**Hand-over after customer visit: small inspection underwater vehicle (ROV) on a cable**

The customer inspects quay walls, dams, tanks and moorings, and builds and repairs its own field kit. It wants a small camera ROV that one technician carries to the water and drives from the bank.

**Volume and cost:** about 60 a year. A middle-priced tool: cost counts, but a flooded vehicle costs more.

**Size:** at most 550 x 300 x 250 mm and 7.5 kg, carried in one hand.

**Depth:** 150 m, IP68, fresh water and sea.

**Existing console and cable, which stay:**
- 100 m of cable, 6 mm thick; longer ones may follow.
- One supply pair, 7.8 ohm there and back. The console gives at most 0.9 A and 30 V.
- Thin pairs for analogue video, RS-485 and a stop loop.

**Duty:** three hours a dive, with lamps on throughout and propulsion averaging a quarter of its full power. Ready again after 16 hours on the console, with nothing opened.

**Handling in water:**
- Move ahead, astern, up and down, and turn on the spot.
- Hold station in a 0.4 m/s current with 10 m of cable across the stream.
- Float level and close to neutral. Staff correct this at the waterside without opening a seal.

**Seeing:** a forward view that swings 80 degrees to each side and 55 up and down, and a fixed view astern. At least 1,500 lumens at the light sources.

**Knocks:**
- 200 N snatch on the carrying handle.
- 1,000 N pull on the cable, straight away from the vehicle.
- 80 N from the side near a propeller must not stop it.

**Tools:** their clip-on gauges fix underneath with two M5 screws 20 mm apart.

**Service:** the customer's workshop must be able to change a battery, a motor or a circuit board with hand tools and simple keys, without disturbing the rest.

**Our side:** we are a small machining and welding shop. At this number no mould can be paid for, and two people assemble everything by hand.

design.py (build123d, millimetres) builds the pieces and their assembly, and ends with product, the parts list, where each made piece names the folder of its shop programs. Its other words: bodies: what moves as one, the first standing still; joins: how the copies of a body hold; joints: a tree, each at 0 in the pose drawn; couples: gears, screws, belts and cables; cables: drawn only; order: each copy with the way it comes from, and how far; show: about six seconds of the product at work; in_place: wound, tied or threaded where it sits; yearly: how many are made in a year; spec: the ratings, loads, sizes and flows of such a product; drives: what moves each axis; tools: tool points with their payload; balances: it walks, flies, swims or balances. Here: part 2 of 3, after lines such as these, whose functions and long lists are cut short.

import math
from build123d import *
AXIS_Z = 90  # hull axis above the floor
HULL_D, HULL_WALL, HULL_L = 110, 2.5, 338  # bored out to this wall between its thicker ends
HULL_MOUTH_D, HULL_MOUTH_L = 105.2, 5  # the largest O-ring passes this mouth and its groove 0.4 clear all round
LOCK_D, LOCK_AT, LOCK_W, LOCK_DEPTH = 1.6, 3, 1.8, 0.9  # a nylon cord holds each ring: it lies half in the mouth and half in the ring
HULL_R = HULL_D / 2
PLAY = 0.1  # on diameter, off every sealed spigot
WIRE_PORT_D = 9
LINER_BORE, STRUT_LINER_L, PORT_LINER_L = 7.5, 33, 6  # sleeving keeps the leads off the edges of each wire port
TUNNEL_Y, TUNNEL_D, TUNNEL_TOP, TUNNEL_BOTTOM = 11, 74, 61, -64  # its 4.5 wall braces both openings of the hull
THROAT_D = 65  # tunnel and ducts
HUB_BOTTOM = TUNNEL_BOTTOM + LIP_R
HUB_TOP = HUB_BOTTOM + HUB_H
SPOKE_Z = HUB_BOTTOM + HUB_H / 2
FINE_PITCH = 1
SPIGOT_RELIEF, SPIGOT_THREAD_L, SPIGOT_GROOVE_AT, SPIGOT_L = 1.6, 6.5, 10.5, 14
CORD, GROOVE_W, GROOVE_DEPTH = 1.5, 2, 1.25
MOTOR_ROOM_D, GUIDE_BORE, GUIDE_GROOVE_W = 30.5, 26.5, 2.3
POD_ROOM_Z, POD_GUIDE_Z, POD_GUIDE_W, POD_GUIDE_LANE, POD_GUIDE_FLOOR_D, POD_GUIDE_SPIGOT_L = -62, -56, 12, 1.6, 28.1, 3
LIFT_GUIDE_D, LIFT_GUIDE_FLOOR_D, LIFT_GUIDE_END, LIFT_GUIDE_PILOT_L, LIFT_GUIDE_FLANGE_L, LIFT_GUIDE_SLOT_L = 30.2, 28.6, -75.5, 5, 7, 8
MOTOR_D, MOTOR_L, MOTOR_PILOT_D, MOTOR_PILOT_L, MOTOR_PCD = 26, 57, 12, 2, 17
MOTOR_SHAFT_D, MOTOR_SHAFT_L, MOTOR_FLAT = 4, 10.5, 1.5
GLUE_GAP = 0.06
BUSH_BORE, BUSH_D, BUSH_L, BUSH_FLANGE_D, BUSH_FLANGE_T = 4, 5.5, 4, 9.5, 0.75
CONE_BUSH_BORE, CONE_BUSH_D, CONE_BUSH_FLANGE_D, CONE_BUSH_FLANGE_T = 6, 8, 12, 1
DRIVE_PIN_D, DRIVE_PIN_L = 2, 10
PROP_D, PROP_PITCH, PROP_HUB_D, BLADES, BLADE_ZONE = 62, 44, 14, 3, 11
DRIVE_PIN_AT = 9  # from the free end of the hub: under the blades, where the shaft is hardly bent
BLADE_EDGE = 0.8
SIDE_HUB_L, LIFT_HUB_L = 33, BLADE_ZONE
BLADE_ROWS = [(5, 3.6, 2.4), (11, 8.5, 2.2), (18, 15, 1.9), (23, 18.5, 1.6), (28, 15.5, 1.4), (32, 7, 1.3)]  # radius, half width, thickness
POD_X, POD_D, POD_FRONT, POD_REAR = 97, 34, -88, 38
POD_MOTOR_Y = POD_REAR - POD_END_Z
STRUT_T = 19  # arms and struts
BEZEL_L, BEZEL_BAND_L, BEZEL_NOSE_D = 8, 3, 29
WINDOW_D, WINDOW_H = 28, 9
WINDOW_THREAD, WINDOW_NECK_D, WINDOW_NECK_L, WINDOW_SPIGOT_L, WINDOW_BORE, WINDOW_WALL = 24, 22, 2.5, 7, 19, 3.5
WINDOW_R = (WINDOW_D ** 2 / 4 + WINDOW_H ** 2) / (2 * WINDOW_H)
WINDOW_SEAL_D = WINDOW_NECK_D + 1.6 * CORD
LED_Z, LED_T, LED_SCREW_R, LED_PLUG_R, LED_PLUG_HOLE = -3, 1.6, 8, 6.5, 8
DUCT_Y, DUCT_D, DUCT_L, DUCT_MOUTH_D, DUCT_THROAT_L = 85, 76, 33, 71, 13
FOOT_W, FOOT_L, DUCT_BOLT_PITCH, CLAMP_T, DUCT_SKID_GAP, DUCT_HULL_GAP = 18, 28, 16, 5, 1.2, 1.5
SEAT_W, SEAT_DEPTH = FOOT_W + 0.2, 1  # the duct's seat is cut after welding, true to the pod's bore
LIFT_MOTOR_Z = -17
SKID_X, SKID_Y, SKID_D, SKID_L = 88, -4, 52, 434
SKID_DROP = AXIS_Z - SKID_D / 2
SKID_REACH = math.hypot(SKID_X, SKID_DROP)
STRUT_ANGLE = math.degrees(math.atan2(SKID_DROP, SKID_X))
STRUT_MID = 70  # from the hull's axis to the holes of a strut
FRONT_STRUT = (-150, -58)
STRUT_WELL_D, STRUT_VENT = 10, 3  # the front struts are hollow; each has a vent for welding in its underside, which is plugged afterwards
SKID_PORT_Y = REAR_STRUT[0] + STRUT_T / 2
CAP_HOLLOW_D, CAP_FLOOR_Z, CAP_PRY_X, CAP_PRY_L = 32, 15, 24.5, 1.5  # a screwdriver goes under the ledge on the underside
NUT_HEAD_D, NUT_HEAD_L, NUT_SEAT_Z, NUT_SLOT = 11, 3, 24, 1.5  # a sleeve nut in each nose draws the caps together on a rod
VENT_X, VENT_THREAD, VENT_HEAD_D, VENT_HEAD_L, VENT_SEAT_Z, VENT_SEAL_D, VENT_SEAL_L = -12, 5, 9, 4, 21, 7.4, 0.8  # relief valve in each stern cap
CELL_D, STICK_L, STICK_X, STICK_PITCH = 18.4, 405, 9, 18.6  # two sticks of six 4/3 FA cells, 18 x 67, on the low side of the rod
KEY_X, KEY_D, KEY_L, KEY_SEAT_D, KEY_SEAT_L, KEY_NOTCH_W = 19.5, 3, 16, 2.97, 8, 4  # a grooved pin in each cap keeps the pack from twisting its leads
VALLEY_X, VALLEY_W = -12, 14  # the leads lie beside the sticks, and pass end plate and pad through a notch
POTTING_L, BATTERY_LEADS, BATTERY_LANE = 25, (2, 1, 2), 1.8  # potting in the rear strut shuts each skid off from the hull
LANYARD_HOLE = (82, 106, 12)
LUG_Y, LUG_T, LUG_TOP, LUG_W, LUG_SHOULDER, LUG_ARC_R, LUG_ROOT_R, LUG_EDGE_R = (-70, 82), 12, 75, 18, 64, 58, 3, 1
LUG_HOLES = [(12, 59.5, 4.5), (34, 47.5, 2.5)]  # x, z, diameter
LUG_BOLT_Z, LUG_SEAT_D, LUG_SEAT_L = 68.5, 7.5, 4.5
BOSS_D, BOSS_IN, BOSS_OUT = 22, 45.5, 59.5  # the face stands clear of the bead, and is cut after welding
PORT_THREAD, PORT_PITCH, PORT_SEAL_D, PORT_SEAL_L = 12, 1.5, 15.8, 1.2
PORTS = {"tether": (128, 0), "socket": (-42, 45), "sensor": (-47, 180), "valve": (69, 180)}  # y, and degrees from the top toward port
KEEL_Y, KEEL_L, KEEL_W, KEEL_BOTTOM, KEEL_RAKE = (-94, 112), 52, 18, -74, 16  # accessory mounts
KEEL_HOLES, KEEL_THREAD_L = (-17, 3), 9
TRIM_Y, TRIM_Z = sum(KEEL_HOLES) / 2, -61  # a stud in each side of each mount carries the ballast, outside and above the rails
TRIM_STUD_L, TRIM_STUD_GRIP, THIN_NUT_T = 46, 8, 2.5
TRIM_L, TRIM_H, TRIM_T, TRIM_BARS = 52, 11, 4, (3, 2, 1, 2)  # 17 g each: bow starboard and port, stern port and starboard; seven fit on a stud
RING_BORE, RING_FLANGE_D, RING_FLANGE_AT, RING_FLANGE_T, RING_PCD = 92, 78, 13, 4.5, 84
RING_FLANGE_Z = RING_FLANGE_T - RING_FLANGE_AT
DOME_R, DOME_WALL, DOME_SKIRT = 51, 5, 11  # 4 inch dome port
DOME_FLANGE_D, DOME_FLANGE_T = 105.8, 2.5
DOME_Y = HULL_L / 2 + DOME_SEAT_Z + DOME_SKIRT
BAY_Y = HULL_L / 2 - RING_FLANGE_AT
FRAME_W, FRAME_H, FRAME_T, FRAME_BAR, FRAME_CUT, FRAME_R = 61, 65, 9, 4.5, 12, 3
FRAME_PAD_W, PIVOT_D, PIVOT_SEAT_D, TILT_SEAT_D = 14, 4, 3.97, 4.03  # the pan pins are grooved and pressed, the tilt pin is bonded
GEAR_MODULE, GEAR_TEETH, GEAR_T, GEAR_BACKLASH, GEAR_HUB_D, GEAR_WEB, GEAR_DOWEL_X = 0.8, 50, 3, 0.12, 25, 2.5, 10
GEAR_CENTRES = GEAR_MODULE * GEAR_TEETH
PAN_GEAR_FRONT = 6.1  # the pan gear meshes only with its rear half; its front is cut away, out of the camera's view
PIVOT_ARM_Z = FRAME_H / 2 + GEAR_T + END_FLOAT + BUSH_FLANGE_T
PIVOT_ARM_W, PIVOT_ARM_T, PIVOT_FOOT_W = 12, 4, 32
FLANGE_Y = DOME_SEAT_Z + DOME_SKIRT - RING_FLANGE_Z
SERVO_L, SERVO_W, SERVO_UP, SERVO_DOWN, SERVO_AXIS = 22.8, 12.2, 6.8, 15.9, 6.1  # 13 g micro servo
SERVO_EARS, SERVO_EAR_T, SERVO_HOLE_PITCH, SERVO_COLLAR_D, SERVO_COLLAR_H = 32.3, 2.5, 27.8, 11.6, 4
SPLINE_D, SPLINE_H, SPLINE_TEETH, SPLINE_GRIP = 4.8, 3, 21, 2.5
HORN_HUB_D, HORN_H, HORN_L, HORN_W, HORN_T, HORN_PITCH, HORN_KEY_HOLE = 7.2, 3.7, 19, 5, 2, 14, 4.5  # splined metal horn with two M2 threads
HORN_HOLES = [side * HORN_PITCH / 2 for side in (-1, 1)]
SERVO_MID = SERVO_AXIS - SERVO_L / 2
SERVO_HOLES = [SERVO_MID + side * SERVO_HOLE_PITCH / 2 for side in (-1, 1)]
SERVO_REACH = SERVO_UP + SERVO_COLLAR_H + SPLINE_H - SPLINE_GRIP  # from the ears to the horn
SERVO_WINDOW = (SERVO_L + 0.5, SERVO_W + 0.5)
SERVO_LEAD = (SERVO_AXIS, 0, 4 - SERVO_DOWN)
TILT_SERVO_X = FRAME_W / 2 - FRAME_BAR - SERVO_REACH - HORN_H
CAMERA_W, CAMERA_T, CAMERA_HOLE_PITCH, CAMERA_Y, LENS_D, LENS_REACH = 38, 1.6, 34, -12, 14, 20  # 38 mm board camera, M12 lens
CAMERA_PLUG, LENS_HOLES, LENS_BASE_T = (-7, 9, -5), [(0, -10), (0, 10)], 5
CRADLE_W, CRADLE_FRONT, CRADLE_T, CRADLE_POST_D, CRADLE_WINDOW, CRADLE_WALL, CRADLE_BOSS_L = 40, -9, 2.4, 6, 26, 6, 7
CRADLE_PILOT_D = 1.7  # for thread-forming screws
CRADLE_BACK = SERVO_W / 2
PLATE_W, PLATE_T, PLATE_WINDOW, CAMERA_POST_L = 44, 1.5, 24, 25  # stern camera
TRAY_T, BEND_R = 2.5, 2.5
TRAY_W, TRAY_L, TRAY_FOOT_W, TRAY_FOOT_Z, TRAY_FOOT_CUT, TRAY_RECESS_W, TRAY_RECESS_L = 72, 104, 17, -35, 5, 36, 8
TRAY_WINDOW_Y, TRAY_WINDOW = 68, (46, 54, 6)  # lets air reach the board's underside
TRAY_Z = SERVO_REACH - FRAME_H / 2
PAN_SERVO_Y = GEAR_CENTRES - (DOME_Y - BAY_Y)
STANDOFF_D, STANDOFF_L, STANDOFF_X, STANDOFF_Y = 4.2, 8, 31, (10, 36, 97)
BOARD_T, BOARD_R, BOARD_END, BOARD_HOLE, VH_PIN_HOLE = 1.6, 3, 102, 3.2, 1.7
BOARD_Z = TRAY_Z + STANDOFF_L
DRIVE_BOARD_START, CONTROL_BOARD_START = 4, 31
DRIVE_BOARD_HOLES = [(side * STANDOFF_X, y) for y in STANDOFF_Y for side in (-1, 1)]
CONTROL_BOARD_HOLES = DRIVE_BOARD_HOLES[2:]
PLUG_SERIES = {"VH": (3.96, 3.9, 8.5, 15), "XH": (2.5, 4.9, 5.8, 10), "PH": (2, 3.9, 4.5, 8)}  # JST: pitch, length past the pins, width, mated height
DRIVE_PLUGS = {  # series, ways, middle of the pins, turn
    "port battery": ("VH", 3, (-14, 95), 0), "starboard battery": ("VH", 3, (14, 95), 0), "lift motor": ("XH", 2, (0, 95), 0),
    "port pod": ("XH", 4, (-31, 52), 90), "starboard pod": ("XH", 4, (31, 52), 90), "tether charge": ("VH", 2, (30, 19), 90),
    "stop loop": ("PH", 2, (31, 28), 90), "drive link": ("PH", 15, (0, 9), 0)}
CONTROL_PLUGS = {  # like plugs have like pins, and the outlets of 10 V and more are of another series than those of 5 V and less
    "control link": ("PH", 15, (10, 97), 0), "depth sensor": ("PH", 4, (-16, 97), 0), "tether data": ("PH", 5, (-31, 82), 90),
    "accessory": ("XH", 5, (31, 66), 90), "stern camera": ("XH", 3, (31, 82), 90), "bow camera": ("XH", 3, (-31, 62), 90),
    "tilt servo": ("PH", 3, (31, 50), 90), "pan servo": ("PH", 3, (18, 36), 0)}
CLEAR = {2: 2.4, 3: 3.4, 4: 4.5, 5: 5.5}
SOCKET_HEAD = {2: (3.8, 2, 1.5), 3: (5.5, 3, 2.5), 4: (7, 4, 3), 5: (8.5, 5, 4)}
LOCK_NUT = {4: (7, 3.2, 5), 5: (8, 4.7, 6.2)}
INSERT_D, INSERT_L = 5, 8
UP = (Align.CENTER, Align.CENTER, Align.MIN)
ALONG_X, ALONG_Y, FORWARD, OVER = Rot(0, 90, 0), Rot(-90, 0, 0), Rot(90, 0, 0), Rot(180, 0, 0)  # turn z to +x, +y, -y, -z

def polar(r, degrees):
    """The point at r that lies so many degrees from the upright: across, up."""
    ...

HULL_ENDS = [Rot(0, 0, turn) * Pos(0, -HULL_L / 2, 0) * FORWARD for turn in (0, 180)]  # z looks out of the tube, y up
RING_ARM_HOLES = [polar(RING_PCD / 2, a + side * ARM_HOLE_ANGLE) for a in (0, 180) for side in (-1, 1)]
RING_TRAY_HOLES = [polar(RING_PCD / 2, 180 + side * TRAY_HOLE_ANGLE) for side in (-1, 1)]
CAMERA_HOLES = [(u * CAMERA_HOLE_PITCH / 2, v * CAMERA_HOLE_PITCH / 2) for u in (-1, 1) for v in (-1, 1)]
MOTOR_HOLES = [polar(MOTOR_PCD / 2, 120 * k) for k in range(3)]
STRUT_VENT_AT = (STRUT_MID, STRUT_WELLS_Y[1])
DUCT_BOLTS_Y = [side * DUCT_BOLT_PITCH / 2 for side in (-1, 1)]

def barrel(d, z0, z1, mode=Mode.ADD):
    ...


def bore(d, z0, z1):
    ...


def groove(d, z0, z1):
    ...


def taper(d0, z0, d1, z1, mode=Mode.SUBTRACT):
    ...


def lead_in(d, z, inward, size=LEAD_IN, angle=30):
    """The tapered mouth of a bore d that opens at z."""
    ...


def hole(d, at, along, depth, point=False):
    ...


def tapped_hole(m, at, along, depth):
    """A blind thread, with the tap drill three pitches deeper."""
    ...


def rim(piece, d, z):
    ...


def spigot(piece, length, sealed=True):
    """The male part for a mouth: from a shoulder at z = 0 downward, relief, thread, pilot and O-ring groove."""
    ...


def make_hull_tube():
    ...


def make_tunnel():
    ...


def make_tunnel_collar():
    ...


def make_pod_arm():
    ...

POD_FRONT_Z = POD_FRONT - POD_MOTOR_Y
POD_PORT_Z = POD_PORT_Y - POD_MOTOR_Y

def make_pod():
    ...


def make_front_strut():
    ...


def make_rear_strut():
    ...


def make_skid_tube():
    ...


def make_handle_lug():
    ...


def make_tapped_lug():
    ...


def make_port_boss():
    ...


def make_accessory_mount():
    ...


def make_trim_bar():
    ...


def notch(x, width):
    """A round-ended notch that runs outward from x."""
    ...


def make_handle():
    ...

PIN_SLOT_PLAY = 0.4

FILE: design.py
def blade_section(chord, thick):
    """A lens with rounded edges, which works alike ahead and astern."""
    end = (chord - BLADE_EDGE) / 2
    with BuildSketch() as section:
        with BuildLine():
            for side in (-1, 1):
                ThreePointArc((-end, side * BLADE_EDGE / 2), (0, side * thick / 2), (end, side * BLADE_EDGE / 2))
                ThreePointArc((side * end, -BLADE_EDGE / 2), (side * chord / 2, 0), (side * end, BLADE_EDGE / 2))
        make_face()
    return section.sketch


def propeller_of(hub_l, hand):
    """hand is 1 for a right-hand screw and -1 for a left-hand one."""
    with BuildPart() as blade:
        for r, half, thick in BLADE_ROWS:
            rise = PROP_PITCH * math.atan2(half, r) / (2 * math.pi)
            with BuildSketch(Plane.YZ.offset(r)):
                add(blade_section(2 * math.hypot(half, rise), thick), rotation=hand * math.degrees(math.atan2(rise, half)))
        loft()
        Cylinder(PROP_D / 2, PROP_D, mode=Mode.INTERSECT)
    with BuildPart() as propeller:
        barrel(PROP_HUB_D, 0, hub_l)
        chamfer(propeller.edges().filter_by(GeomType.CIRCLE), 0.5)
        with Locations((0, 0, hub_l - BLADE_ZONE / 2)), PolarLocations(0, BLADES, start_angle=30):
            add(blade.part)
        bore(CONE_BUSH_BORE, 0, hub_l)
        with BuildSketch():  # slot for the drive pin
            SlotOverall(DRIVE_PIN_L + 3 * PIN_SLOT_PLAY, DRIVE_PIN_D + PIN_SLOT_PLAY)
        extrude(amount=hub_l - DRIVE_PIN_AT + DRIVE_PIN_D / 2, mode=Mode.SUBTRACT)
    return propeller.part


def make_starboard_propeller():
    return propeller_of(SIDE_HUB_L, 1)


def make_port_propeller():
    return propeller_of(SIDE_HUB_L, -1)


def make_lift_propeller():
    return propeller_of(LIFT_HUB_L, 1)


DUCT_FOOT = Pos(-POD_X, 0, 0) * Rot(0, STRUT_ANGLE, 0) * Pos(STRUT_MID, 0, STRUT_T / 2 - SEAT_DEPTH)  # in the rear strut's upper seat


def make_duct():
    with BuildPart() as duct:
        with Locations(ALONG_Y):
            barrel(DUCT_D, -DUCT_L / 2, DUCT_L / 2)
        heel = (DUCT_FOOT * Pos(-FOOT_W / 2, 0, DUCT_HULL_GAP + SEAT_DEPTH)).position
        with BuildSketch(Plane.XZ):  # a gusset runs up from the foot beside the hull: the ring bears 100 N from the side before it meets the blades
            Polygon((heel.X, heel.Z), (0, 0), (heel.X, 0), align=None)
            with Locations((-POD_X, 0)):
                Circle(HULL_R + DUCT_HULL_GAP, mode=Mode.SUBTRACT)
        extrude(amount=FOOT_L / 2, both=True)
        with Locations(DUCT_FOOT):
            Box(FOOT_W, FOOT_L, DUCT_D / 4, align=UP)
            with Locations(*[(0, y) for y in DUCT_BOLTS_Y]):
                bore(INSERT_D, 0, INSERT_L + 1)
        with BuildSketch():  # the nozzle flares at both ends, for thrust ahead and astern
            with BuildLine():
                Polyline((DUCT_MOUTH_D / 2, DUCT_L / 2), (0, DUCT_L / 2), (0, -DUCT_L / 2), (DUCT_MOUTH_D / 2, -DUCT_L / 2))
                Line((THROAT_D / 2, -DUCT_THROAT_L / 2), (THROAT_D / 2, DUCT_THROAT_L / 2))
                for end in (-1, 1):
                    TangentArc((THROAT_D / 2, end * DUCT_THROAT_L / 2), (DUCT_MOUTH_D / 2, end * DUCT_L / 2), tangent=(0, end))
            make_face()
        revolve(axis=Axis.Y, mode=Mode.SUBTRACT)
        fillet(duct.edges().filter_by(GeomType.CIRCLE).filter_by(lambda e: abs(abs(e.arc_center.Y) - DUCT_L / 2) < 0.01), 1)
        hole(SKID_D + 2 * DUCT_SKID_GAP, (SKID_X - POD_X, -DUCT_L, -SKID_DROP), (0, 1, 0), 2 * DUCT_L)  # clears the welded skid
    return duct.part


def make_duct_clamp():
    with BuildPart() as clamp:
        with BuildSketch():
            RectangleRounded(FOOT_W, FOOT_L + 4, 3)
            with Locations(*[(0, y) for y in DUCT_BOLTS_Y]):
                Circle(CLEAR[4] / 2, mode=Mode.SUBTRACT)
        extrude(amount=CLAMP_T)
    return clamp.part


# Lamps

BEZEL_ARC_R = ((BEZEL_L - BEZEL_BAND_L) ** 2 + (POD_D - BEZEL_NOSE_D) ** 2 / 4) / (POD_D - BEZEL_NOSE_D)
BEZEL_THREAD_Z = BEZEL_L - WINDOW_SPIGOT_L - 1
LED_SCREWS = [(side * LED_SCREW_R, 0) for side in (-1, 1)]
LED_PLUG_HOLES = [(0, side * LED_PLUG_R) for side in (-1, 1)]  # they take the pin key that tightens the bezel, and then one takes the lamp's plug
LED_THREAD_L = 5


def make_lamp_bezel():
    with BuildPart() as bezel:
        spigot(bezel, SPIGOT_L)
        with BuildSketch(Plane.XZ):
            with BuildLine():
                Polyline((BEZEL_NOSE_D / 2, BEZEL_L), (0, BEZEL_L), (0, 0), (POD_D / 2, 0), (POD_D / 2, BEZEL_BAND_L))
                RadiusArc((POD_D / 2, BEZEL_BAND_L), (BEZEL_NOSE_D / 2, BEZEL_L), -BEZEL_ARC_R)
            make_face()
        revolve(axis=Axis.Z)
        bore(WINDOW_THREAD - FINE_PITCH, LED_Z, BEZEL_L)
        bore(WINDOW_THREAD, BEZEL_THREAD_Z, BEZEL_L)
        bore(WINDOW_SEAL_D, BEZEL_L - WINDOW_NECK_L, BEZEL_L)
        lead_in(WINDOW_SEAL_D, BEZEL_L, -1, 0.3)
        for x, y in LED_SCREWS:
            tapped_hole(2, (x, y, LED_Z), (0, 0, -1), LED_THREAD_L)
        with Locations(*LED_PLUG_HOLES):
            bore(LED_PLUG_HOLE, -SPIGOT_L, LED_Z)
    return bezel.part


WINDOW_BORE_Z = WINDOW_H - WINDOW_WALL - WINDOW_BORE / 2


def make_lamp_window():
    with BuildPart() as window:
        with BuildSketch(Plane.XZ):
            with BuildLine():
                Polyline((WINDOW_BORE / 2, WINDOW_BORE_Z), (WINDOW_BORE / 2, -WINDOW_SPIGOT_L), (WINDOW_THREAD / 2, -WINDOW_SPIGOT_L), (WINDOW_THREAD / 2, 0), (WINDOW_D / 2, 0))
                RadiusArc((WINDOW_D / 2, 0), (0, WINDOW_H), -WINDOW_R)
                Line((0, WINDOW_H), (0, WINDOW_H - WINDOW_WALL))
                RadiusArc((WINDOW_BORE / 2, WINDOW_BORE_Z), (0, WINDOW_H - WINDOW_WALL), -WINDOW_BORE / 2)
            make_face()
        revolve(axis=Axis.Z)
        chamfer(rim(window, WINDOW_THREAD, -WINDOW_SPIGOT_L), 0.7)
        groove(WINDOW_NECK_D, -WINDOW_NECK_L, 0)
    return window.part


# Gimbal, trays and boards

def octagon(width, height, cut):
    return [(u * (width / 2 - a), v * (height / 2 - b)) for u, v, order in ((1, 1, 1), (-1, 1, -1), (-1, -1, 1), (1, -1, -1)) for a, b in ((0, cut), (cut, 0))[::order]]


def make_pan_frame():
    with BuildPart() as frame:
        with BuildSketch(Plane.XZ) as outline:
            Polygon(*octagon(FRAME_W, FRAME_H, FRAME_CUT), align=None)
            with Locations((0, FRAME_H / 2)):  # pad that stands as high as the gear below
                Rectangle(FRAME_PAD_W, 2 * GEAR_T)
            Polygon(*octagon(FRAME_W - 2 * FRAME_BAR, FRAME_H - 2 * FRAME_BAR, FRAME_CUT - 3), align=None, mode=Mode.SUBTRACT)
            fillet([v for v in outline.vertices() if v.Y < FRAME_H / 2 + 1], FRAME_R)
        extrude(amount=FRAME_T / 2, both=True)
        hole(PIVOT_SEAT_D, (0, 0, -FRAME_H), (0, 0, 1), 2 * FRAME_H)
        hole(DRIVE_PIN_D - 0.03, (GEAR_DOWEL_X, 0, 0), (0, 0, -1), FRAME_H)
        hole(BUSH_D, (0, 0, 0), (-1, 0, 0), FRAME_W)
        for z, d in ((0, HORN_KEY_HOLE), *[(z, CLEAR[2]) for z in HORN_HOLES]):
            hole(d, (0, 0, z), (1, 0, 0), FRAME_W)
    return frame.part


def gear_outline():
    """Involute teeth, 20 degrees, with a tooth on +x."""
    pitch_r = GEAR_CENTRES / 2
    base_r, root_r, tip_r = pitch_r * math.cos(math.radians(20)), pitch_r - 1.25 * GEAR_MODULE, pitch_r + GEAR_MODULE

    def involute(r):
        return math.tan(math.acos(base_r / r)) - math.acos(base_r / r)

    def flank(tooth, side, r):
        half = (math.pi * GEAR_MODULE / 2 - GEAR_BACKLASH) / GEAR_CENTRES + involute(pitch_r) - involute(r)
        angle = 2 * math.pi * tooth / GEAR_TEETH + side * half
        return r * math.cos(angle), r * math.sin(angle)

    with BuildSketch() as outline:
        with BuildLine():
            for k in range(GEAR_TEETH):
                for side in (-1, 1):
                    ThreePointArc(*[flank(k, side, r) for r in (root_r, pitch_r, tip_r)])
                Line(flank(k, -1, tip_r), flank(k, 1, tip_r))
                Line(flank(k, 1, root_r), flank(k + 1, -1, root_r))
        make_face()
    return outline.sketch


def make_pan_gear():
    with BuildPart() as gear:
        extrude(gear_outline(), GEAR_T)
        split(bisect_by=Plane.XZ.offset(-PAN_GEAR_FRONT), keep=Keep.TOP)
        bore(PIVOT_SEAT_D, 0, GEAR_T)
        hole(DRIVE_PIN_D - 0.03, (GEAR_DOWEL_X, 0, 0), (0, 0, 1), GEAR_T)
    return gear.part


def make_servo_gear():
    with BuildPart() as gear:
        extrude(gear_outline(), GEAR_T)
        barrel(GEAR_HUB_D, GEAR_T, HORN_H + GEAR_WEB)
        bore(HORN_L + 2 * PLAY, 0, HORN_H)  # centres the horn by its tips
        Hole(HORN_KEY_HOLE / 2)
        with Locations(*[(x, 0) for x in HORN_HOLES]):
            Hole(CLEAR[2] / 2)
    return gear.part


def make_pivot_arm():
    with BuildPart() as arm:
        with BuildSketch(Plane.XY.offset(PIVOT_ARM_Z)):
            Circle(PIVOT_ARM_W / 2)
            Polygon((-PIVOT_ARM_W / 2, 0), (PIVOT_ARM_W / 2, 0), (PIVOT_ARM_W / 2 + 1, FLANGE_Y), (-PIVOT_ARM_W / 2 - 1, FLANGE_Y), align=None)
        extrude(amount=PIVOT_ARM_T)
        with BuildSketch(Plane.XZ.offset(-FLANGE_Y)):  # foot, located by the ring's bore
            Circle(RING_BORE / 2 - 0.2)
            with Locations((0, PIVOT_ARM_Z)):
                Rectangle(PIVOT_FOOT_W, RING_BORE, align=(Align.CENTER, Align.MIN), mode=Mode.INTERSECT)
        extrude(amount=PIVOT_ARM_T)
        bore(BUSH_D, PIVOT_ARM_Z, PIVOT_ARM_Z + PIVOT_ARM_T)
        for x, z in RING_ARM_HOLES[:2]:
            hole(CLEAR[3], (x, 0, z), (0, 1, 0), FLANGE_Y)
    return arm.part


def make_camera_cradle():
    plate = Plane.XZ.offset(-CRADLE_FRONT)
    with BuildPart() as cradle:
        with BuildSketch(plate):
            RectangleRounded(CRADLE_W, CRADLE_W, CRADLE_POST_D / 2)
            with Locations((-4, 0)):
                RectangleRounded(CRADLE_WINDOW - 8, CRADLE_WINDOW, 2, mode=Mode.SUBTRACT)
        extrude(amount=-CRADLE_T)
        with BuildSketch(plate):
            with Locations(*CAMERA_HOLES):
                Circle(CRADLE_POST_D / 2)
        extrude(amount=CRADLE_FRONT - CAMERA_Y)
        with BuildSketch(Plane.YZ.offset(TILT_SERVO_X)):  # the servo's wall, open at the back, where the servo slides in with its lead on
            with Locations(((CRADLE_FRONT + CRADLE_BACK) / 2, SERVO_MID)):
                RectangleRounded(CRADLE_BACK - CRADLE_FRONT, SERVO_EARS + 2, 2)
            with Locations((0, SERVO_MID)):
                Rectangle(*SERVO_WINDOW[::-1], mode=Mode.SUBTRACT)
        extrude(amount=-CRADLE_WALL)
        with BuildSketch(Plane.YZ.offset(-CRADLE_W / 2)):  # the pivot's boss
            Circle(FRAME_T / 2)
            Rectangle(-CRADLE_FRONT, FRAME_T, align=(Align.MAX, Align.CENTER))
        extrude(amount=CRADLE_BOSS_L)
        hole(TILT_SEAT_D, (-CRADLE_W / 2, 0, 0), (1, 0, 0), CRADLE_BOSS_L)
        for z in SERVO_HOLES:
            hole(CRADLE_PILOT_D, (TILT_SERVO_X, 0, z), (-1, 0, 0), CRADLE_WALL)
        for x, z in CAMERA_HOLES:
            hole(CRADLE_PILOT_D, (x, CAMERA_Y, z), (0, 1, 0), CRADLE_FRONT + CRADLE_T - CAMERA_Y)
    return cradle.part


def make_camera_plate():
    with BuildPart() as plate:
        with BuildSketch() as outline:
            Circle(RING_BORE / 2 - 0.3)
            Rectangle(PLATE_W, RING_BORE, mode=Mode.INTERSECT)
            fillet(outline.vertices().filter_by(lambda v: abs(v.X) > 1), 3)
            RectangleRounded(PLATE_WINDOW, PLATE_WINDOW + 4, 3, mode=Mode.SUBTRACT)
            for spots, m in ((RING_ARM_HOLES, 3), (CAMERA_HOLES, 2)):
                with Locations(*spots):
                    Circle(CLEAR[m] / 2, mode=Mode.SUBTRACT)
        extrude(amount=PLATE_T)
    return plate.part


TRAY_BEND_Y = BEND_R + TRAY_T


def tray_deck():
    with BuildSketch() as deck:
        with Locations((0, (TRAY_BEND_Y + TRAY_L) / 2)):
            Rectangle(TRAY_W, TRAY_L - TRAY_BEND_Y)
        fillet(deck.vertices().group_by(Axis.Y)[-1], BOARD_R)
        Rectangle(TRAY_RECESS_W, 2 * TRAY_RECESS_L, mode=Mode.SUBTRACT)  # clears the pan frame
        with Locations((SERVO_MID, PAN_SERVO_Y + SERVO_WINDOW[1] / 2)):
            Rectangle(SERVO_WINDOW[0], PAN_SERVO_Y, align=(Align.CENTER, Align.MAX), mode=Mode.SUBTRACT)
        with Locations((0, TRAY_WINDOW_Y)):
            RectangleRounded(*TRAY_WINDOW, mode=Mode.SUBTRACT)
    return deck.sketch

def make_tray():
    with BuildPart() as tray:
        extrude(Plane.XY.offset(TRAY_Z) * tray_deck(), TRAY_T)
        for side in (-1, 1):
            with BuildSketch(Plane.YZ.offset(side * TRAY_W / 2)):  # a foot, bent down
                with Locations((TRAY_BEND_Y, TRAY_Z - BEND_R)):
                    Circle(BEND_R + TRAY_T)
                    Circle(BEND_R, mode=Mode.SUBTRACT)
                    Rectangle(TRAY_L, TRAY_L, align=(Align.MAX, Align.MIN), mode=Mode.INTERSECT)
                with Locations((0, TRAY_FOOT_Z)):
                    Rectangle(TRAY_T, TRAY_Z - BEND_R - TRAY_FOOT_Z, align=Align.MIN)
            extrude(amount=-side * TRAY_FOOT_W)
        chamfer(tray.edges().filter_by(Axis.Y).group_by(Axis.Z)[0].filter_by(lambda edge: abs(edge.center().X) > TRAY_W / 2 - 1), TRAY_FOOT_CUT)  # clears the ring's skirt
        for x, z in RING_TRAY_HOLES:
            hole(CLEAR[3], (x, 0, z), (0, 1, 0), TRAY_T)
        for spots, d in ((DRIVE_BOARD_HOLES, STANDOFF_D), ([(x, PAN_SERVO_Y) for x in SERVO_HOLES], 2)):
            with Locations(*spots):
                bore(d, TRAY_Z, TRAY_Z + TRAY_T)
    return tray.part


def board_of(start, holes):
    with BuildPart() as board:
        with BuildSketch():
            with Locations((0, (start + BOARD_END) / 2)):
                RectangleRounded(TRAY_W, BOARD_END - start, BOARD_R)
            with Locations(*holes):
                Circle(BOARD_HOLE / 2, mode=Mode.SUBTRACT)
        extrude(amount=BOARD_T)
    return board.part


def make_drive_board():
    with BuildPart() as board:
        add(board_of(DRIVE_BOARD_START, DRIVE_BOARD_HOLES))
        for series, ways, spot, turn in DRIVE_PLUGS.values():
            if series == "VH":
                with Locations(Pos(*spot) * Rot(0, 0, turn)), GridLocations(PLUG_SERIES[series][0], 0, ways, 1):
                    Hole(VH_PIN_HOLE / 2)
    return board.part


def make_control_board():
    return board_of(CONTROL_BOARD_START, CONTROL_BOARD_HOLES)


# Bought units

def hexagon(flats, z0, z1, mode=Mode.ADD):
    with BuildSketch(Plane.XY.offset(z0)) as section:
        RegularPolygon(flats / 2, 6, major_radius=False)
    extrude(section.sketch, z1 - z0, mode=mode)


MOTOR_PLUG = Plane((PLUG_SERIES["PH"][3] / 2, 0, -MOTOR_L - PLUG_SERIES["PH"][2] / 2), (0, 1, 0), (-1, 0, 0)).location  # lies flat on the insulating end cap
LED_PLUG = Pos(*LED_PLUG_HOLES[1]) * OVER


def make_motor():
    with BuildPart() as motor:
        barrel(MOTOR_D, -MOTOR_L, 0)
        chamfer(motor.edges().filter_by(GeomType.CIRCLE), 0.5)
        barrel(MOTOR_PILOT_D - 0.04, 0, MOTOR_PILOT_L)
        bore(MOTOR_SHAFT_D + 0.04, -8, MOTOR_PILOT_L)
        with Locations(*MOTOR_HOLES):
            bore(2, -4, 0)
        add(MOTOR_PLUG * plug_of("PH", 2))
    return motor.part


def make_motor_shaft():
    with BuildPart() as shaft:
        barrel(MOTOR_SHAFT_D - 0.01, -7.9, MOTOR_SHAFT_L)
        chamfer(shaft.edges().group_by(Axis.Z)[-1], 0.3)
        with Locations((MOTOR_FLAT, 0, MOTOR_PILOT_L + 1)):
            Box(1, MOTOR_SHAFT_D, MOTOR_SHAFT_L, align=(Align.MIN, Align.CENTER, Align.MIN), mode=Mode.SUBTRACT)
    return shaft.part


def sleeve(d, inside, length):
    with BuildPart() as ring:
        barrel(d, 0, length)
        bore(inside, 0, length)
    return ring.part


def make_bush(inside=BUSH_BORE, d=BUSH_D, flange_d=BUSH_FLANGE_D, flange_t=BUSH_FLANGE_T):
    with BuildPart() as bush:
        barrel(d, flange_t - BUSH_L, 0)
        chamfer(bush.edges().group_by(Axis.Z)[0], 0.3)
        barrel(flange_d, 0, flange_t)
        Hole(inside / 2 + 0.02)
    return bush.part


def make_locking_cord():
    """It starts beside the ring's key, lies round the floor of the mouth's groove and curls out through the gate; its end is melted to a bead."""
    r = (HULL_MOUTH_D - LOCK_D) / 2 + LOCK_DEPTH
    with BuildPart() as cord:
        with BuildLine() as path:
            loop = ThreePointArc(*[polar(r, angle) for angle in (184, 0, 157)])
            tail = TangentArc(loop @ 1, polar(HULL_R + 3, 171), tangent=loop % 1)
        with BuildSketch(Plane(loop @ 0, z_dir=loop % 0)):
            Circle(LOCK_D / 2)
        sweep(path=path.line)
        with Locations(tail @ 1):
            Sphere(LOCK_D)
    return cord.part


def make_servo():
    with BuildPart() as case:
        with BuildSketch(Plane.XY.offset(-SERVO_DOWN)):
            with Locations((SERVO_MID, 0)):
                RectangleRounded(SERVO_L, SERVO_W, 0.6)
        extrude(amount=SERVO_DOWN + SERVO_UP)
        with BuildSketch():
            with Locations((SERVO_MID, 0)):
                RectangleRounded(SERVO_EARS, SERVO_W, 1)
            with Locations(*[(x, 0) for x in SERVO_HOLES]):
                Circle(1.1, mode=Mode.SUBTRACT)
        extrude(amount=SERVO_EAR_T)
        barrel(SERVO_COLLAR_D, SERVO_UP, SERVO_UP + SERVO_COLLAR_H)
        with Locations((-6.6, 0)):
            barrel(5.6, SERVO_UP, SERVO_UP + SERVO_COLLAR_H)
        bore(SPLINE_D + 0.06, SERVO_UP, SERVO_UP + SERVO_COLLAR_H)
    return case.part


def make_servo_output():
    top = SERVO_UP + SERVO_COLLAR_H + SPLINE_H
    with BuildPart() as output:
        barrel(SPLINE_D, SERVO_UP + 0.05, top)
        with Locations((0, 0, top - SPLINE_GRIP)), PolarLocations(SPLINE_D / 2, SPLINE_TEETH):
            Box(0.5, 0.3, SPLINE_GRIP, align=UP, mode=Mode.SUBTRACT)
        bore(2, top - 5, top)
    return output.part


def make_servo_horn():
    with BuildPart() as horn:
        barrel(HORN_HUB_D, 0, HORN_H)
        with BuildSketch(Plane.XY.offset(HORN_H - HORN_T)):
            SlotOverall(HORN_L, HORN_W)
            with Locations(*[(x, 0) for x in HORN_HOLES]):
                Circle(1, mode=Mode.SUBTRACT)
        extrude(amount=HORN_T)
        bore(SPLINE_D + 0.04, 0, SPLINE_GRIP)
        with PolarLocations(SPLINE_D / 2, SPLINE_TEETH):
            Box(0.46, 0.28, SPLINE_GRIP, align=UP)
        Hole(CLEAR[2] / 2)
    return horn.part


def make_dome():
    inner = DOME_R - DOME_WALL
    with BuildPart() as dome:
        with BuildSketch(Plane.XZ):
            with BuildLine():
                Polyline((inner, DOME_SKIRT), (inner, 0), (DOME_FLANGE_D / 2, 0), (DOME_FLANGE_D / 2, DOME_FLANGE_T), (DOME_R, DOME_FLANGE_T), (DOME_R, DOME_SKIRT))
                CenterArc((0, DOME_SKIRT), DOME_R, 0, 90)
                Line((0, DOME_SKIRT + DOME_R), (0, DOME_SKIRT + inner))
                CenterArc((0, DOME_SKIRT), inner, 0, 90)
            make_face()
        revolve(axis=Axis.Z)
    return dome.part


def make_camera():
    """The board's back lies on z = 0 and the lens looks along +z."""
    with BuildPart() as camera:
        with BuildSketch():
            RectangleRounded(CAMERA_W, CAMERA_W, 1.5)
            with Locations(*CAMERA_HOLES, *LENS_HOLES):
                Circle(1.1, mode=Mode.SUBTRACT)
        extrude(amount=CAMERA_T)
        with Locations((*CAMERA_PLUG[:2], CAMERA_PLUG[2])):
            Box(8, 4, -CAMERA_PLUG[2], align=UP)
        with Locations((-13, 0, CAMERA_T), (13, 4, CAMERA_T), (13, -5, CAMERA_T)):  # chips beside the lens
            Box(4, 6, 1, align=UP)
    return camera.part


def make_lens():
    with BuildPart() as lens:
        with BuildSketch(Plane.XY.offset(CAMERA_T)):
            RectangleRounded(17, 17, 1)
            SlotOverall(25, 5, rotation=90)
        extrude(amount=LENS_BASE_T)
        barrel(LENS_D, CAMERA_T, 12)
        barrel(12, CAMERA_T, LENS_REACH)
        barrel(LENS_D, LENS_REACH - 5, LENS_REACH)
        chamfer(rim(lens, LENS_D, LENS_REACH), 0.5)
        taper(11, LENS_REACH, 7, LENS_REACH - 1)
        with Locations(*LENS_HOLES):
            bore(2, CAMERA_T, CAMERA_T + LENS_BASE_T)
    return lens.part


def make_led_star():
    with BuildPart() as star:
        barrel(21, 0, LED_T)
        with Locations(*LED_SCREWS):
            Hole(1.1)
        add(LED_PLUG * plug_of("PH", 2))
        with Locations((0, 0, LED_T)):
            Box(5, 5, 0.8, align=UP)
        with Locations((0, 0, LED_T + 0.8)):
            Sphere(2.2, arc_size1=0, align=UP)
    return star.part


def make_reflector():
    with BuildPart() as reflector:
        with BuildSketch(Plane.XZ):
            Polygon((3.7, 0), (5, 0), (5, 1), (9, 8), (8.3, 8), (3.7, 0.6), align=None)
        revolve(axis=Axis.Z)
    return reflector.part


PACK_END_D, PACK_END_T, PACK_TUBE_D, PACK_TUBE_BORE = 46.5, 1.5, 6.5, 4.3
PACK_PLUG = Pos(VALLEY_X, STICK_L / 2 - 12, 0) * FORWARD * Rot(0, 0, 90)  # looks forward, and is reached with the pack drawn 50 out of the stern


def make_battery_pack():
    with BuildPart() as pack:
        for side in (-1, 1):
            with Locations(Pos(STICK_X, 0, side * STICK_PITCH / 2) * ALONG_Y):
                barrel(CELL_D, -STICK_L / 2, STICK_L / 2)
        with Locations((STICK_X / 2 + 1, 0, 0)):  # shrink sleeve
            Box(STICK_X, STICK_L, PACK_TUBE_D - 1)
        with Locations(ALONG_Y):
            barrel(PACK_TUBE_D, -STICK_L / 2, STICK_L / 2)
            for end in (-1, 1):
                barrel(PACK_END_D, end * STICK_L / 2, end * (STICK_L / 2 - PACK_END_T))
        for x, width in ((KEY_X, KEY_NOTCH_W), (VALLEY_X, VALLEY_W)):
            extrude(Plane.XZ * notch(x, width), STICK_L, both=True, mode=Mode.SUBTRACT)
        with Locations(PACK_PLUG * Pos(0, VALLEY_X / 2 + 2, -5)):  # resettable fuse, thermostat and socket
            Box(VALLEY_W, 18, 10)
        add(PACK_PLUG * plug_of("VH", 3))
        hole(PACK_TUBE_BORE, (0, -STICK_L, 0), (0, 1, 0), 2 * STICK_L)
    return pack.part


def make_strut_potting():
    with BuildPart() as potting:
        barrel(LINER_BORE - GLUE_GAP, 0, POTTING_L)
        for lane, d in enumerate(BATTERY_LEADS, -1):
            hole(d, (0, lane * BATTERY_LANE, 0), (0, 0, 1), POTTING_L)
    return potting.part


def make_skid_valve():
    with BuildPart() as valve:
        barrel(VENT_THREAD, CAP_FLOOR_Z - VENT_SEAT_Z, 0)
        barrel(VENT_HEAD_D, 0, VENT_HEAD_L)
        chamfer(rim(valve, VENT_HEAD_D, VENT_HEAD_L), 0.5)
        hexagon(3, VENT_HEAD_L / 2, VENT_HEAD_L, Mode.SUBTRACT)
    return valve.part


PORT_STUD_L, GLAND_H, TETHER_D = 14, 17, 6


def port_body(flats, height):
    """M12 x 1.5 stud, sealing flange and hexagon of a bulkhead fitting."""
    barrel(PORT_THREAD, -PORT_STUD_L, 0)
    barrel(18, 0, 2)
    hexagon(flats, 2, height)


def make_tether_gland():
    with BuildPart() as gland:
        port_body(15, 6)
        barrel(12, 6, 7.5)
        hexagon(14, 7.5, 12.5)
        barrel(13.5, 12.5, GLAND_H)
        fillet(rim(gland, 13.5, GLAND_H), 3)
        Hole(TETHER_D / 2 + 0.2)
    return gland.part


def make_accessory_socket():
    with BuildPart() as socket:
        port_body(16, 5)
        barrel(14, 5, 9)  # dummy plug
        chamfer(rim(socket, 14, 9), 1)
    return socket.part


def make_depth_sensor():
    with BuildPart() as sensor:
        port_body(15, 8)
        bore(5, 5, 8)
    return sensor.part


def make_relief_valve():
    with BuildPart() as valve:
        port_body(15, 6)
        barrel(12, 6, 11)
        hole(2.5, (-7, 0, 8.5), (1, 0, 0), 14)
    return valve.part


ANODE_T = 3


def make_anode():
    with BuildPart() as anode:
        barrel(KEEL_W, 0, ANODE_T + 5)
        chamfer(anode.edges().group_by(Axis.Z)[-1], 2)
        Hole(CLEAR[5] / 2)
        bore(10, ANODE_T, ANODE_T + 5)
    return anode.part


def plug_of(series, ways):
    """A keyed JST header with its crimped plug pushed home."""
    pitch, extra, width, height = PLUG_SERIES[series]
    with BuildPart() as plug:
        Box((ways - 1) * pitch + extra, width, 0.7 * height, align=UP)
        Box((ways - 1) * pitch + extra - 1.4, width - 1.4, height, align=UP)
        with Locations((0, width / 2, 0.2 * height)):  # keyway
            Box(pitch / 2, 1, 0.5 * height, align=UP, mode=Mode.SUBTRACT)
    return plug.part


def socket_screw(m, length):
    head_d, head_h, key = SOCKET_HEAD[m]
    with BuildPart() as screw:
        barrel(m, -length, 0)
        barrel(head_d, 0, head_h)
        chamfer(rim(screw, m, -length) + rim(screw, head_d, head_h), 0.1 * m)
        hexagon(key, 0.45 * head_h, head_h, Mode.SUBTRACT)
    return screw.part


def pan_screw(length):
    """ISO 7045 M2."""
    with BuildPart() as screw:
        barrel(2, -length, 0)
        barrel(4, 0, 1.6)
        chamfer(rim(screw, 4, 1.6), 0.8)
        for turn in (0, 90):
            with Locations((0, 0, 0.8)):
                Box(2, 0.5, 1, rotation=(0, 0, turn), align=UP, mode=Mode.SUBTRACT)
    return screw.part


def set_screw(m, length):
    with BuildPart() as screw:
        barrel(m, -length, 0)
        chamfer(rim(screw, m, -length), 0.12 * m)
        hexagon(m / 2, -0.6 * m, 0, Mode.SUBTRACT)
    return screw.part


def dowel(d, length):
    with BuildPart() as pin:
        barrel(d, 0, length)
        chamfer(pin.edges().filter_by(GeomType.CIRCLE), 0.1 * d)
    return pin.part


def threaded_rod(m, length):
    with BuildPart() as rod:
        barrel(m, -length, 0)
        chamfer(rim(rod, m, -length), 0.5)
    return rod.part


def grooved_pin(d, length, grooved):
    """Three grooves run from z = 0; the ridges beside them, which bite into the seat, are left off."""
    with BuildPart() as pin:
        add(dowel(d, length))
        with PolarLocations(d / 2, 3):
            Box(0.2 * d, 0.1 * d, grooved, align=UP, mode=Mode.SUBTRACT)
    return pin.part


def lock_nut(m):
    flats, body, height = LOCK_NUT[m]
    with BuildPart() as nut:
        hexagon(flats, 0, body)
        barrel(flats - 0.4, body, height)
        chamfer(rim(nut, flats - 0.4, height), 0.5)
        Hole(m / 2)
    return nut.part


def make_stud_nut():
    with BuildPart() as nut:
        hexagon(LOCK_NUT[5][0], 0, THIN_NUT_T)
        Hole(2.5)
    return nut.part


def make_camera_post():
    with BuildPart() as post:
        hexagon(4, 0, CAMERA_POST_L)
        for z in (0, CAMERA_POST_L - 6):
            bore(2, z, z + 6)
    return post.part


def o_ring(inside, cord):
    with BuildPart() as ring:
        Torus((inside + cord) / 2, cord / 2)
    return ring.part


# Where the pieces stand: starboard first, then port; the bow first, then the stern

HULL = Pos(0, 0, AXIS_Z)
ARMS = [HULL * Rot(0, turn, 0) for turn in (180, 0)]
STRUTS = [HULL * Rot(0, turn, 0) for turn in (180 - STRUT_ANGLE, STRUT_ANGLE)]
FRONT_STRUTS = [STRUTS[0] * Pos(0, sum(FRONT_STRUT), 0) * OVER, STRUTS[1]]  # each with its vent underneath
SKIDS = [place * Pos(SKID_REACH, SKID_Y, 0) for place in STRUTS]
CAPS = [skid * Pos(0, end * SKID_L / 2, 0) * turn for skid in SKIDS for end, turn in ((-1, FORWARD), (1, ALONG_Y))]
BOW_CAPS, STERN_CAPS = CAPS[::2], CAPS[1::2]
PACK_ENDS = [cap * Pos(0, 0, (STICK_L - SKID_L) / 2) for cap in CAPS]
CAP_NUTS = [cap * Pos(0, 0, NUT_SEAT_Z) for cap in CAPS]
TUNNEL = HULL * Pos(0, TUNNEL_Y, 0)
LIFT_POD, LIFT_BOWL = TUNNEL * Pos(0, 0, HUB_TOP), TUNNEL * Pos(0, 0, HUB_BOTTOM) * OVER
PODS = [arm * Pos(POD_X, POD_MOTOR_Y, 0) * ALONG_Y for arm in ARMS]
DRIVES = [*PODS, TUNNEL * Pos(0, 0, LIFT_MOTOR_Z) * Rot(0, 0, -90)]  # each with its leads on the -x side
HUB_LENGTHS = (SIDE_HUB_L, SIDE_HUB_L, LIFT_HUB_L)
LAMPS = [pod * Pos(0, 0, POD_FRONT_Z) * OVER for pod in PODS]
DUCTS = [HULL * Pos(side * POD_X, DUCT_Y, 0) * Rot(0, 0, turn) for side, turn in ((-1, 180), (1, 0))]
FEET = [duct * DUCT_FOOT for duct in DUCTS]
CLAMPS = [foot * Pos(0, 0, 2 * SEAT_DEPTH - STRUT_T - CLAMP_T) for foot in FEET]
BOSSES = {name: HULL * Pos(0, y, 0) * Rot(0, angle, 0) for name, (y, angle) in PORTS.items()}
FITTINGS = {name: boss * Pos(0, 0, BOSS_OUT) for name, boss in BOSSES.items()}
ENDS = [HULL * Rot(0, 0, turn) for turn in (0, 180)]
KEELS = [HULL * Pos(0, y, 0) * Rot(0, 0, turn) for y, turn in zip(KEEL_Y, (0, 180))]
ANODE = KEELS[1] * Pos(0, KEEL_HOLES[0], KEEL_BOTTOM) * OVER
TRIM_SIDES = [keel * Plane((side * KEEL_W / 2, TRIM_Y, TRIM_Z), (0, 1, 0), (side, 0, 0)).location for keel in KEELS for side in (-1, 1)]
TRIMS = [(side * Pos(0, 0, THIN_NUT_T), bars) for side, bars in zip(TRIM_SIDES, TRIM_BARS)]
RINGS = [HULL * end for end in HULL_ENDS]
FLANGES = [ring * Pos(0, 0, RING_FLANGE_Z) for ring in RINGS]
TRAYS = [end * Pos(0, -BAY_Y, 0) for end in ENDS]
CONTROL_BOARD, DRIVE_BOARD = [tray * Pos(0, 0, BOARD_Z) for tray in TRAYS]
BOARD_POSTS = [tray * Pos(*spot) for tray, holes in zip(TRAYS, (CONTROL_BOARD_HOLES, DRIVE_BOARD_HOLES)) for spot in holes]
GIMBAL = HULL * Pos(0, -DOME_Y, 0)
PIVOTS = [GIMBAL * Rot(0, turn, 0) for turn in (0, 180)]
PAN_SERVO = TRAYS[0] * Pos(0, PAN_SERVO_Y, TRAY_Z) * OVER
TILT_SERVO = GIMBAL * Plane((TILT_SERVO_X, 0, 0), (0, 0, 1), (1, 0, 0)).location
SERVOS = [PAN_SERVO, TILT_SERVO]
OUTPUTS = [PAN_SERVO * Rot(0, 0, 180 / GEAR_TEETH), TILT_SERVO]
HORNS = [output * Pos(0, 0, SERVO_REACH) for output in OUTPUTS]
CAMERAS = [GIMBAL * Pos(0, CAMERA_Y, 0) * FORWARD, FLANGES[1] * Pos(0, 0, PLATE_T + CAMERA_POST_L)]
PLUGS = {name: (series, ways, board * Pos(*spot, BOARD_T) * Rot(0, 0, turn))
         for board, plugs in ((DRIVE_BOARD, DRIVE_PLUGS), (CONTROL_BOARD, CONTROL_PLUGS)) for name, (series, ways, spot, turn) in plugs.items()}


def plugs_of(series, ways):
    plug = plug_of(series, ways)
    return [place * plug for *kind, place in PLUGS.values() if kind == [series, ways]]


def copies(piece, places):
    return [place * piece for place in places]


# Wiring

BEND_FACTOR = 3.2  # bend radius over a cable's diameter
LEAD_D, SERVO_LEAD_D = 1, 1.1  # motor and lamp leads are twin, 0.25 mm2 in thin PTFE
POD_LEAD_R, LIFT_LEAD_R = (POD_GUIDE_FLOOR_D + MOTOR_ROOM_D) / 4, (LIFT_GUIDE_FLOOR_D - LEAD_D - PLAY) / 2  # in the grooves of their guides
STERN_LOOP_Y, BOW_LOOP_Y, TETHER_LOOP_Y, POD_LOOP, PACK_LOOP = 105, -116, 96, 34, 35  # how far the service loops reach
LAMP_LOOP_R, LAMP_LOOP_ANGLES, LAMP_LOOP_BEYOND = 11.5, (120, 50, -25), 5  # a turn of slack behind each bezel lets the lamp's plug out at its nose
PASSAGE_X, LOOM_X = 48, 42  # beside the tunnel
LANYARD_D, LANYARD_MARKS, LOCK_WIRE_D = 4.5, (16, 23, 36), 1  # the knot, and the sleeve's two ends, along the lanyard
TETHER_WAY = [((0, 128, 78), (0, 0, 1)), ((11, 126, 129), (4, -1, 9)), ((39, 110, 155), (3, -2, 0)), ((80, 76, 130), (6, -5, -6)), ((159, 16, 53), (9, -6, -7)), ((233, -26, 9), (2, -1, -1))]


def at(place, x=0, y=0, z=0):
    return (place * Pos(x, y, z)).position


def way(place, x=0, y=0, z=1):
    return [round(v, 6) for v in at(place, x, y, z) - at(place)]


def contact(series, ways, place, pin=None, beyond=0):
    """Where a lead leaves a plug, at one pin or in its middle."""
    pitch, _, _, top = PLUG_SERIES[series]
    return at(place, 0 if pin is None else (pin - (ways - 1) / 2) * pitch, 0, top + beyond)


def into(name, height, pin=None):
    """The last two corners of a lead: over a plug of a board, and down into it."""
    end = contact(*PLUGS[name], pin)
    return [Vector(end.X, end.Y, AXIS_Z + height), end]


def cable(d, colour, corners, carried=0):
    """A cable that runs from corner to corner with round bends. Its first points, as many as carried, tilt with the camera."""
    legs = [(b - a).normalized() for a, b in zip(corners, corners[1:])]
    points = [(corners[0], legs[0])]
    for corner, before, after in zip(corners[1:], legs, legs[1:]):
        reach = BEND_FACTOR * d * math.tan(math.radians(before.get_angle(after)) / 2)
        points += [(corner - before * reach, before), (corner + after * reach, after)]
    points.append((corners[-1], legs[-1]))
    return {"d": d, "finish": colour, "through": [["camera" if k < carried else "hull", list(p), list(v)] for k, (p, v) in enumerate(points)]}


def looped(name, height, reach, rise, pin=None):
    """A service loop and the way into a plug: the lead runs on to reach, at rise, and doubles back, so that its module draws out to the plug."""
    over, end = into(name, height, pin)
    return [Vector(over.X, reach, AXIS_Z + rise), Vector(over.X, reach, over.Z), over, end]


def pod_leads(pod, lamp, plug):
    """Two leads from the motor's plug and two from the lamp's, each pair in its groove of the guide, and on through the arm."""
    leads = []
    for pin in range(4):
        lane = (1 if pin < 2 else -1) * POD_GUIDE_LANE + (0.5 - pin % 2) * (LEAD_D + PLAY)
        gap_x = -math.sqrt(POD_LEAD_R ** 2 - lane ** 2)
        if pin < 2:
            turn_z = MOTOR_PLUG.position.Z
            start = [contact("PH", 2, pod * MOTOR_PLUG, 1 - pin)]
        else:
            socket = lamp * Pos(0, 0, LED_Z) * LED_PLUG
            beyond = LAMP_LOOP_BEYOND + (pin - 2) * (LEAD_D + PLAY)
            turn_z = POD_FRONT_Z - LED_Z + PLUG_SERIES["PH"][3] + beyond
            start = [contact("PH", 2, socket, 3 - pin), contact("PH", 2, socket, 3 - pin, beyond), *[at(pod, *polar(LAMP_LOOP_R, angle), turn_z) for angle in LAMP_LOOP_ANGLES]]
        entry, (over, end) = at(pod, PASSAGE_X - POD_X, lane, POD_PORT_Z), into(plug, 11, pin)
        loop_y = end.Y + POD_LOOP
        corners = [*start, at(pod, gap_x, lane, turn_z), at(pod, gap_x, lane, POD_PORT_Z), entry, Vector(entry.X, loop_y, entry.Z), Vector(entry.X, loop_y, over.Z), over, end]
        leads.append(cable(LEAD_D, "black plastic" if pin % 2 else "red plastic", corners))
    return leads


def lift_leads():
    """Out through the spoke, then up the tunnel's wall, ahead of the stern tray."""
    turn_y, rise_y = [TUNNEL_Y + TUNNEL_D / 2 + clear for clear in (4.5, 1.5)]
    return [cable(LEAD_D, colour, [contact("PH", 2, DRIVES[2] * MOTOR_PLUG, 1 - pin), at(DRIVES[2], -LIFT_LEAD_R, lane, MOTOR_PLUG.position.Z), at(TUNNEL, lane, LIFT_LEAD_R, SPOKE_Z),
                                   at(HULL, lane, turn_y, SPOKE_Z), at(HULL, lane, turn_y, SPOKE_Z + 7), at(HULL, lane, rise_y, SPOKE_Z + 15), at(HULL, lane, rise_y, 18),
                                   *looped("lift motor", 8, STERN_LOOP_Y, 18, pin)])
            for pin, (lane, colour) in enumerate([((LEAD_D + PLAY) / 2, "red plastic"), (-(LEAD_D + PLAY) / 2, "black plastic")])]


def battery_leads(skid, side, plug):
    """Plus, charge and minus. They loop forward in the skid, so that the pack draws out to its plug."""
    leads = []
    for pin, (d, colour) in enumerate(zip(BATTERY_LEADS, ("red plastic", "white plastic", "black plastic"))):
        lane = (pin - 1) * BATTERY_LANE
        x, y = VALLEY_X + lane, SKID_PORT_Y + lane
        loop_y, loop_z = SKID_PORT_Y - SKID_Y - PACK_LOOP, 2 * BEND_FACTOR * max(BATTERY_LEADS) + 0.5
        corners = [*[contact("VH", 3, skid * PACK_PLUG, pin, beyond) for beyond in (0, 15)], at(skid, x, STICK_L / 3, loop_z), at(skid, x, loop_y, loop_z), at(skid, x, loop_y, 0),
                   at(skid, x, y - SKID_Y, 0), at(skid, HULL_R - 5 - SKID_REACH, y - SKID_Y, 0), at(HULL, side * 39.5, y, -13), at(HULL, side * 31, y, 32),
                   *looped(plug, 17, STERN_LOOP_Y, 32, pin)]
        leads.append(cable(d, colour, corners))
    return leads


def servo_leads(plug, height, corners, spread, carried=0):
    """Ground, supply and pulse, side by side."""
    return [cable(SERVO_LEAD_D, colour, [corner + Vector(spread) * SERVO_LEAD_D * (pin - 1) for corner in corners] + into(plug, height, pin), carried)
            for pin, colour in enumerate(["brown plastic", "red plastic", "orange plastic"])]


def past_tunnel(side, height):
    return [at(HULL, side * LOOM_X, y, height) for y in (STERN_LOOP_Y + 15, TUNNEL_Y - TUNNEL_D)]


def lanyard():
    """A red cord through the handle's rear hole, with a pale sleeve above its knot."""
    hole_y, hole_z, _ = LANYARD_HOLE
    corners = [at(HULL, -13, 95, 56), at(HULL, -15, hole_y + 3, hole_z), at(HULL, 15, hole_y + 3, hole_z), at(HULL, 13, 95, 56)]
    knot, sleeve_start, sleeve_end = [corners[0] + (corners[1] - corners[0]).normalized() * along for along in LANYARD_MARKS]
    return [cable(LANYARD_D, "#8c1420 plastic", corners), cable(LANYARD_D + 2.5, "#8c1420 plastic", [knot, sleeve_start]),
            cable(LANYARD_D + 0.5, "#f0e2b0 plastic", [sleeve_start, sleeve_end])]


def lock_wire():
    """It ties the tether gland's nut to the starboard rear lug."""
    (x, z, _), y = LUG_HOLES[0], LUG_Y[1]
    return cable(LOCK_WIRE_D, "stainless steel", [at(FITTINGS["tether"], -5, -6.5, 8), at(HULL, 2 - x, y + 30, z - 3), at(HULL, -x, y + LUG_T, z), at(HULL, -x, y - LUG_T / 2 - 3, z),
                                                  at(HULL, -x - 7, y - LUG_T / 2 - 3, z - 3)])


def wiring():
    stud = {name: at(place, z=-PORT_STUD_L) for name, place in FITTINGS.items()}
    tether_y = PORTS["tether"][0]
    plug_x, plug_z, _ = CAMERA_PLUG
    servo_x = TILT_SERVO_X + SERVO_LEAD[2]
    return [
        # the first half metre of the 100 m tether
        {"d": TETHER_D, "finish": "#e8b820 rubber", "through": [["hull", list(stud["tether"]), [0, 0, 1]], *[["hull", list(at(HULL, *spot)), list(heading)] for spot, heading in TETHER_WAY]]},
        cable(3, "grey plastic", [stud["tether"], at(HULL, 0, tether_y, 11), *[at(HULL, x, TETHER_LOOP_Y, 11) for x in (-6.5, -26.5)], *into("tether charge", 17)]),
        cable(2, "white plastic", [stud["tether"], at(HULL, 0, tether_y, 4), *[at(HULL, x, TETHER_LOOP_Y, 4) for x in (-8, -22)], *into("stop loop", 8)]),
        cable(3, "blue plastic", [stud["tether"], at(HULL, 0, tether_y, 28), *past_tunnel(-1, 21), at(HULL, -38, BOW_LOOP_Y, 27), at(HULL, -16, BOW_LOOP_Y, 36), *into("tether data", 22)]),
        *battery_leads(SKIDS[0], -1, "starboard battery"), *battery_leads(SKIDS[1], 1, "port battery"),
        *pod_leads(PODS[0], LAMPS[0], "starboard pod"), *pod_leads(PODS[1], LAMPS[1], "port pod"), *lift_leads(),
        cable(4, "grey plastic", [*into("drive link", 23)[::-1], *past_tunnel(1, 21), at(HULL, 35, BOW_LOOP_Y, 31), at(HULL, 6, BOW_LOOP_Y, 38), *into("control link", 21)]),
        cable(2.5, "black plastic", [at(CAMERAS[1], *CAMERA_PLUG), at(CAMERAS[1], plug_x, plug_z, -55), *past_tunnel(1, 16), at(HULL, 45, BOW_LOOP_Y, 8), at(HULL, 35, BOW_LOOP_Y, 24),
                                     *into("stern camera", 20)]),
        cable(2, "green plastic", [stud["sensor"], at(HULL, 0, PORTS["sensor"][0], 19), *looped("depth sensor", 5, BOW_LOOP_Y, 19)]),
        cable(2, "blue plastic", [stud["socket"], at(BOSSES["socket"], z=32), at(HULL, 16, BOW_LOOP_Y - 6, 30), at(HULL, 19, BOW_LOOP_Y - 6, 16), *into("accessory", 12)]),
        cable(2, "black plastic", [at(CAMERAS[0], *CAMERA_PLUG), at(GIMBAL, plug_x, 14, plug_z), at(GIMBAL, 20, 40, 20), at(GIMBAL, -4, 58, 28), *into("bow camera", 12)], carried=2),
        *servo_leads("tilt servo", 6, [at(TILT_SERVO, *SERVO_LEAD), at(GIMBAL, servo_x, 0, 14), at(GIMBAL, servo_x, 12, 14), at(GIMBAL, -22, 40, 14), at(GIMBAL, 4, 56, 14)], (1, 0, 0), carried=4),
        *servo_leads("pan servo", 2, [at(PAN_SERVO, *SERVO_LEAD), at(PAN_SERVO, 18, *SERVO_LEAD[1:]), at(TRAYS[0], 18, PAN_SERVO_Y, 2)], (0, 1, 0)),
        *lanyard(), lock_wire(),
    ]


if __name__ == "__main__":
    assembly = Compound(children=[
        HULL * make_hull_tube(),  # Hull tube-1
        TUNNEL * make_tunnel(),  # Tunnel-1
        *copies(make_tunnel_collar(), [TUNNEL, TUNNEL * OVER]),  # Tunnel collar
        *copies(make_pod_arm(), ARMS),  # Pod arm
        *copies(make_pod(), PODS),  # Pod
        *copies(make_front_strut(), FRONT_STRUTS),  # Front strut
        *copies(make_rear_strut(), STRUTS),  # Rear strut
        *copies(make_skid_tube(), SKIDS),  # Skid tube
        *copies(make_handle_lug(), [HULL * Pos(0, y, 0) * Rot(0, 0, 180) * FORWARD for y in LUG_Y]),  # Handle lug

        *copies(make_tapped_lug(), [HULL * Pos(0, y, 0) * FORWARD for y in LUG_Y]),  # Tapped lug
        *copies(make_port_boss(), BOSSES.values()),  # Port boss
        *copies(make_accessory_mount(), KEELS),  # Accessory mount
        *copies(set_screw(STRUT_VENT, 3), [place * Pos(*STRUT_VENT_AT, 0.5 - STRUT_T / 2) * OVER for place in FRONT_STRUTS]),  # Vent screw
        HULL * Plane.YZ.location * make_handle(),  # Handle-1
        *copies(socket_screw(4, 30), [HULL * Pos(LUG_SEAT_L - LUG_W, y, LUG_BOLT_Z) * ALONG_X * OVER for y in LUG_Y]),  # Handle screw
        ANODE * make_anode(),  # Anode-1
        ANODE * Pos(0, 0, ANODE_T) * socket_screw(5, 10),  # Anode screw-1
        *copies(threaded_rod(5, TRIM_STUD_L), [side * Pos(0, 0, TRIM_STUD_L - TRIM_STUD_GRIP) for side in TRIM_SIDES]),  # Trim stud
        *copies(make_stud_nut(), TRIM_SIDES),  # Stud nut
        *copies(make_trim_bar(), [stack * Pos(0, 0, k * TRIM_T) for stack, bars in TRIMS for k in range(bars)]),  # Trim bar
        *copies(lock_nut(5), [stack * Pos(0, 0, bars * TRIM_T) for stack, bars in TRIMS]),  # Trim nut

        FITTINGS["tether"] * make_tether_gland(),  # Tether gland-1
        FITTINGS["socket"] * make_accessory_socket(),  # Accessory socket-1
        FITTINGS["sensor"] * make_depth_sensor(),  # Depth sensor-1
        FITTINGS["valve"] * make_relief_valve(),  # Relief valve-1
        *copies(o_ring(PORT_THREAD, CORD), [place * Pos(0, 0, -PORT_SEAL_L / 2) for place in FITTINGS.values()]),  # Port O-ring

        *copies(sleeve(WIRE_PORT_D - GLUE_GAP, LINER_BORE, STRUT_LINER_L), [place * Pos(HULL_R - HULL_WALL - 0.5, SKID_PORT_Y, 0) * ALONG_X for place in STRUTS]),  # Strut liner
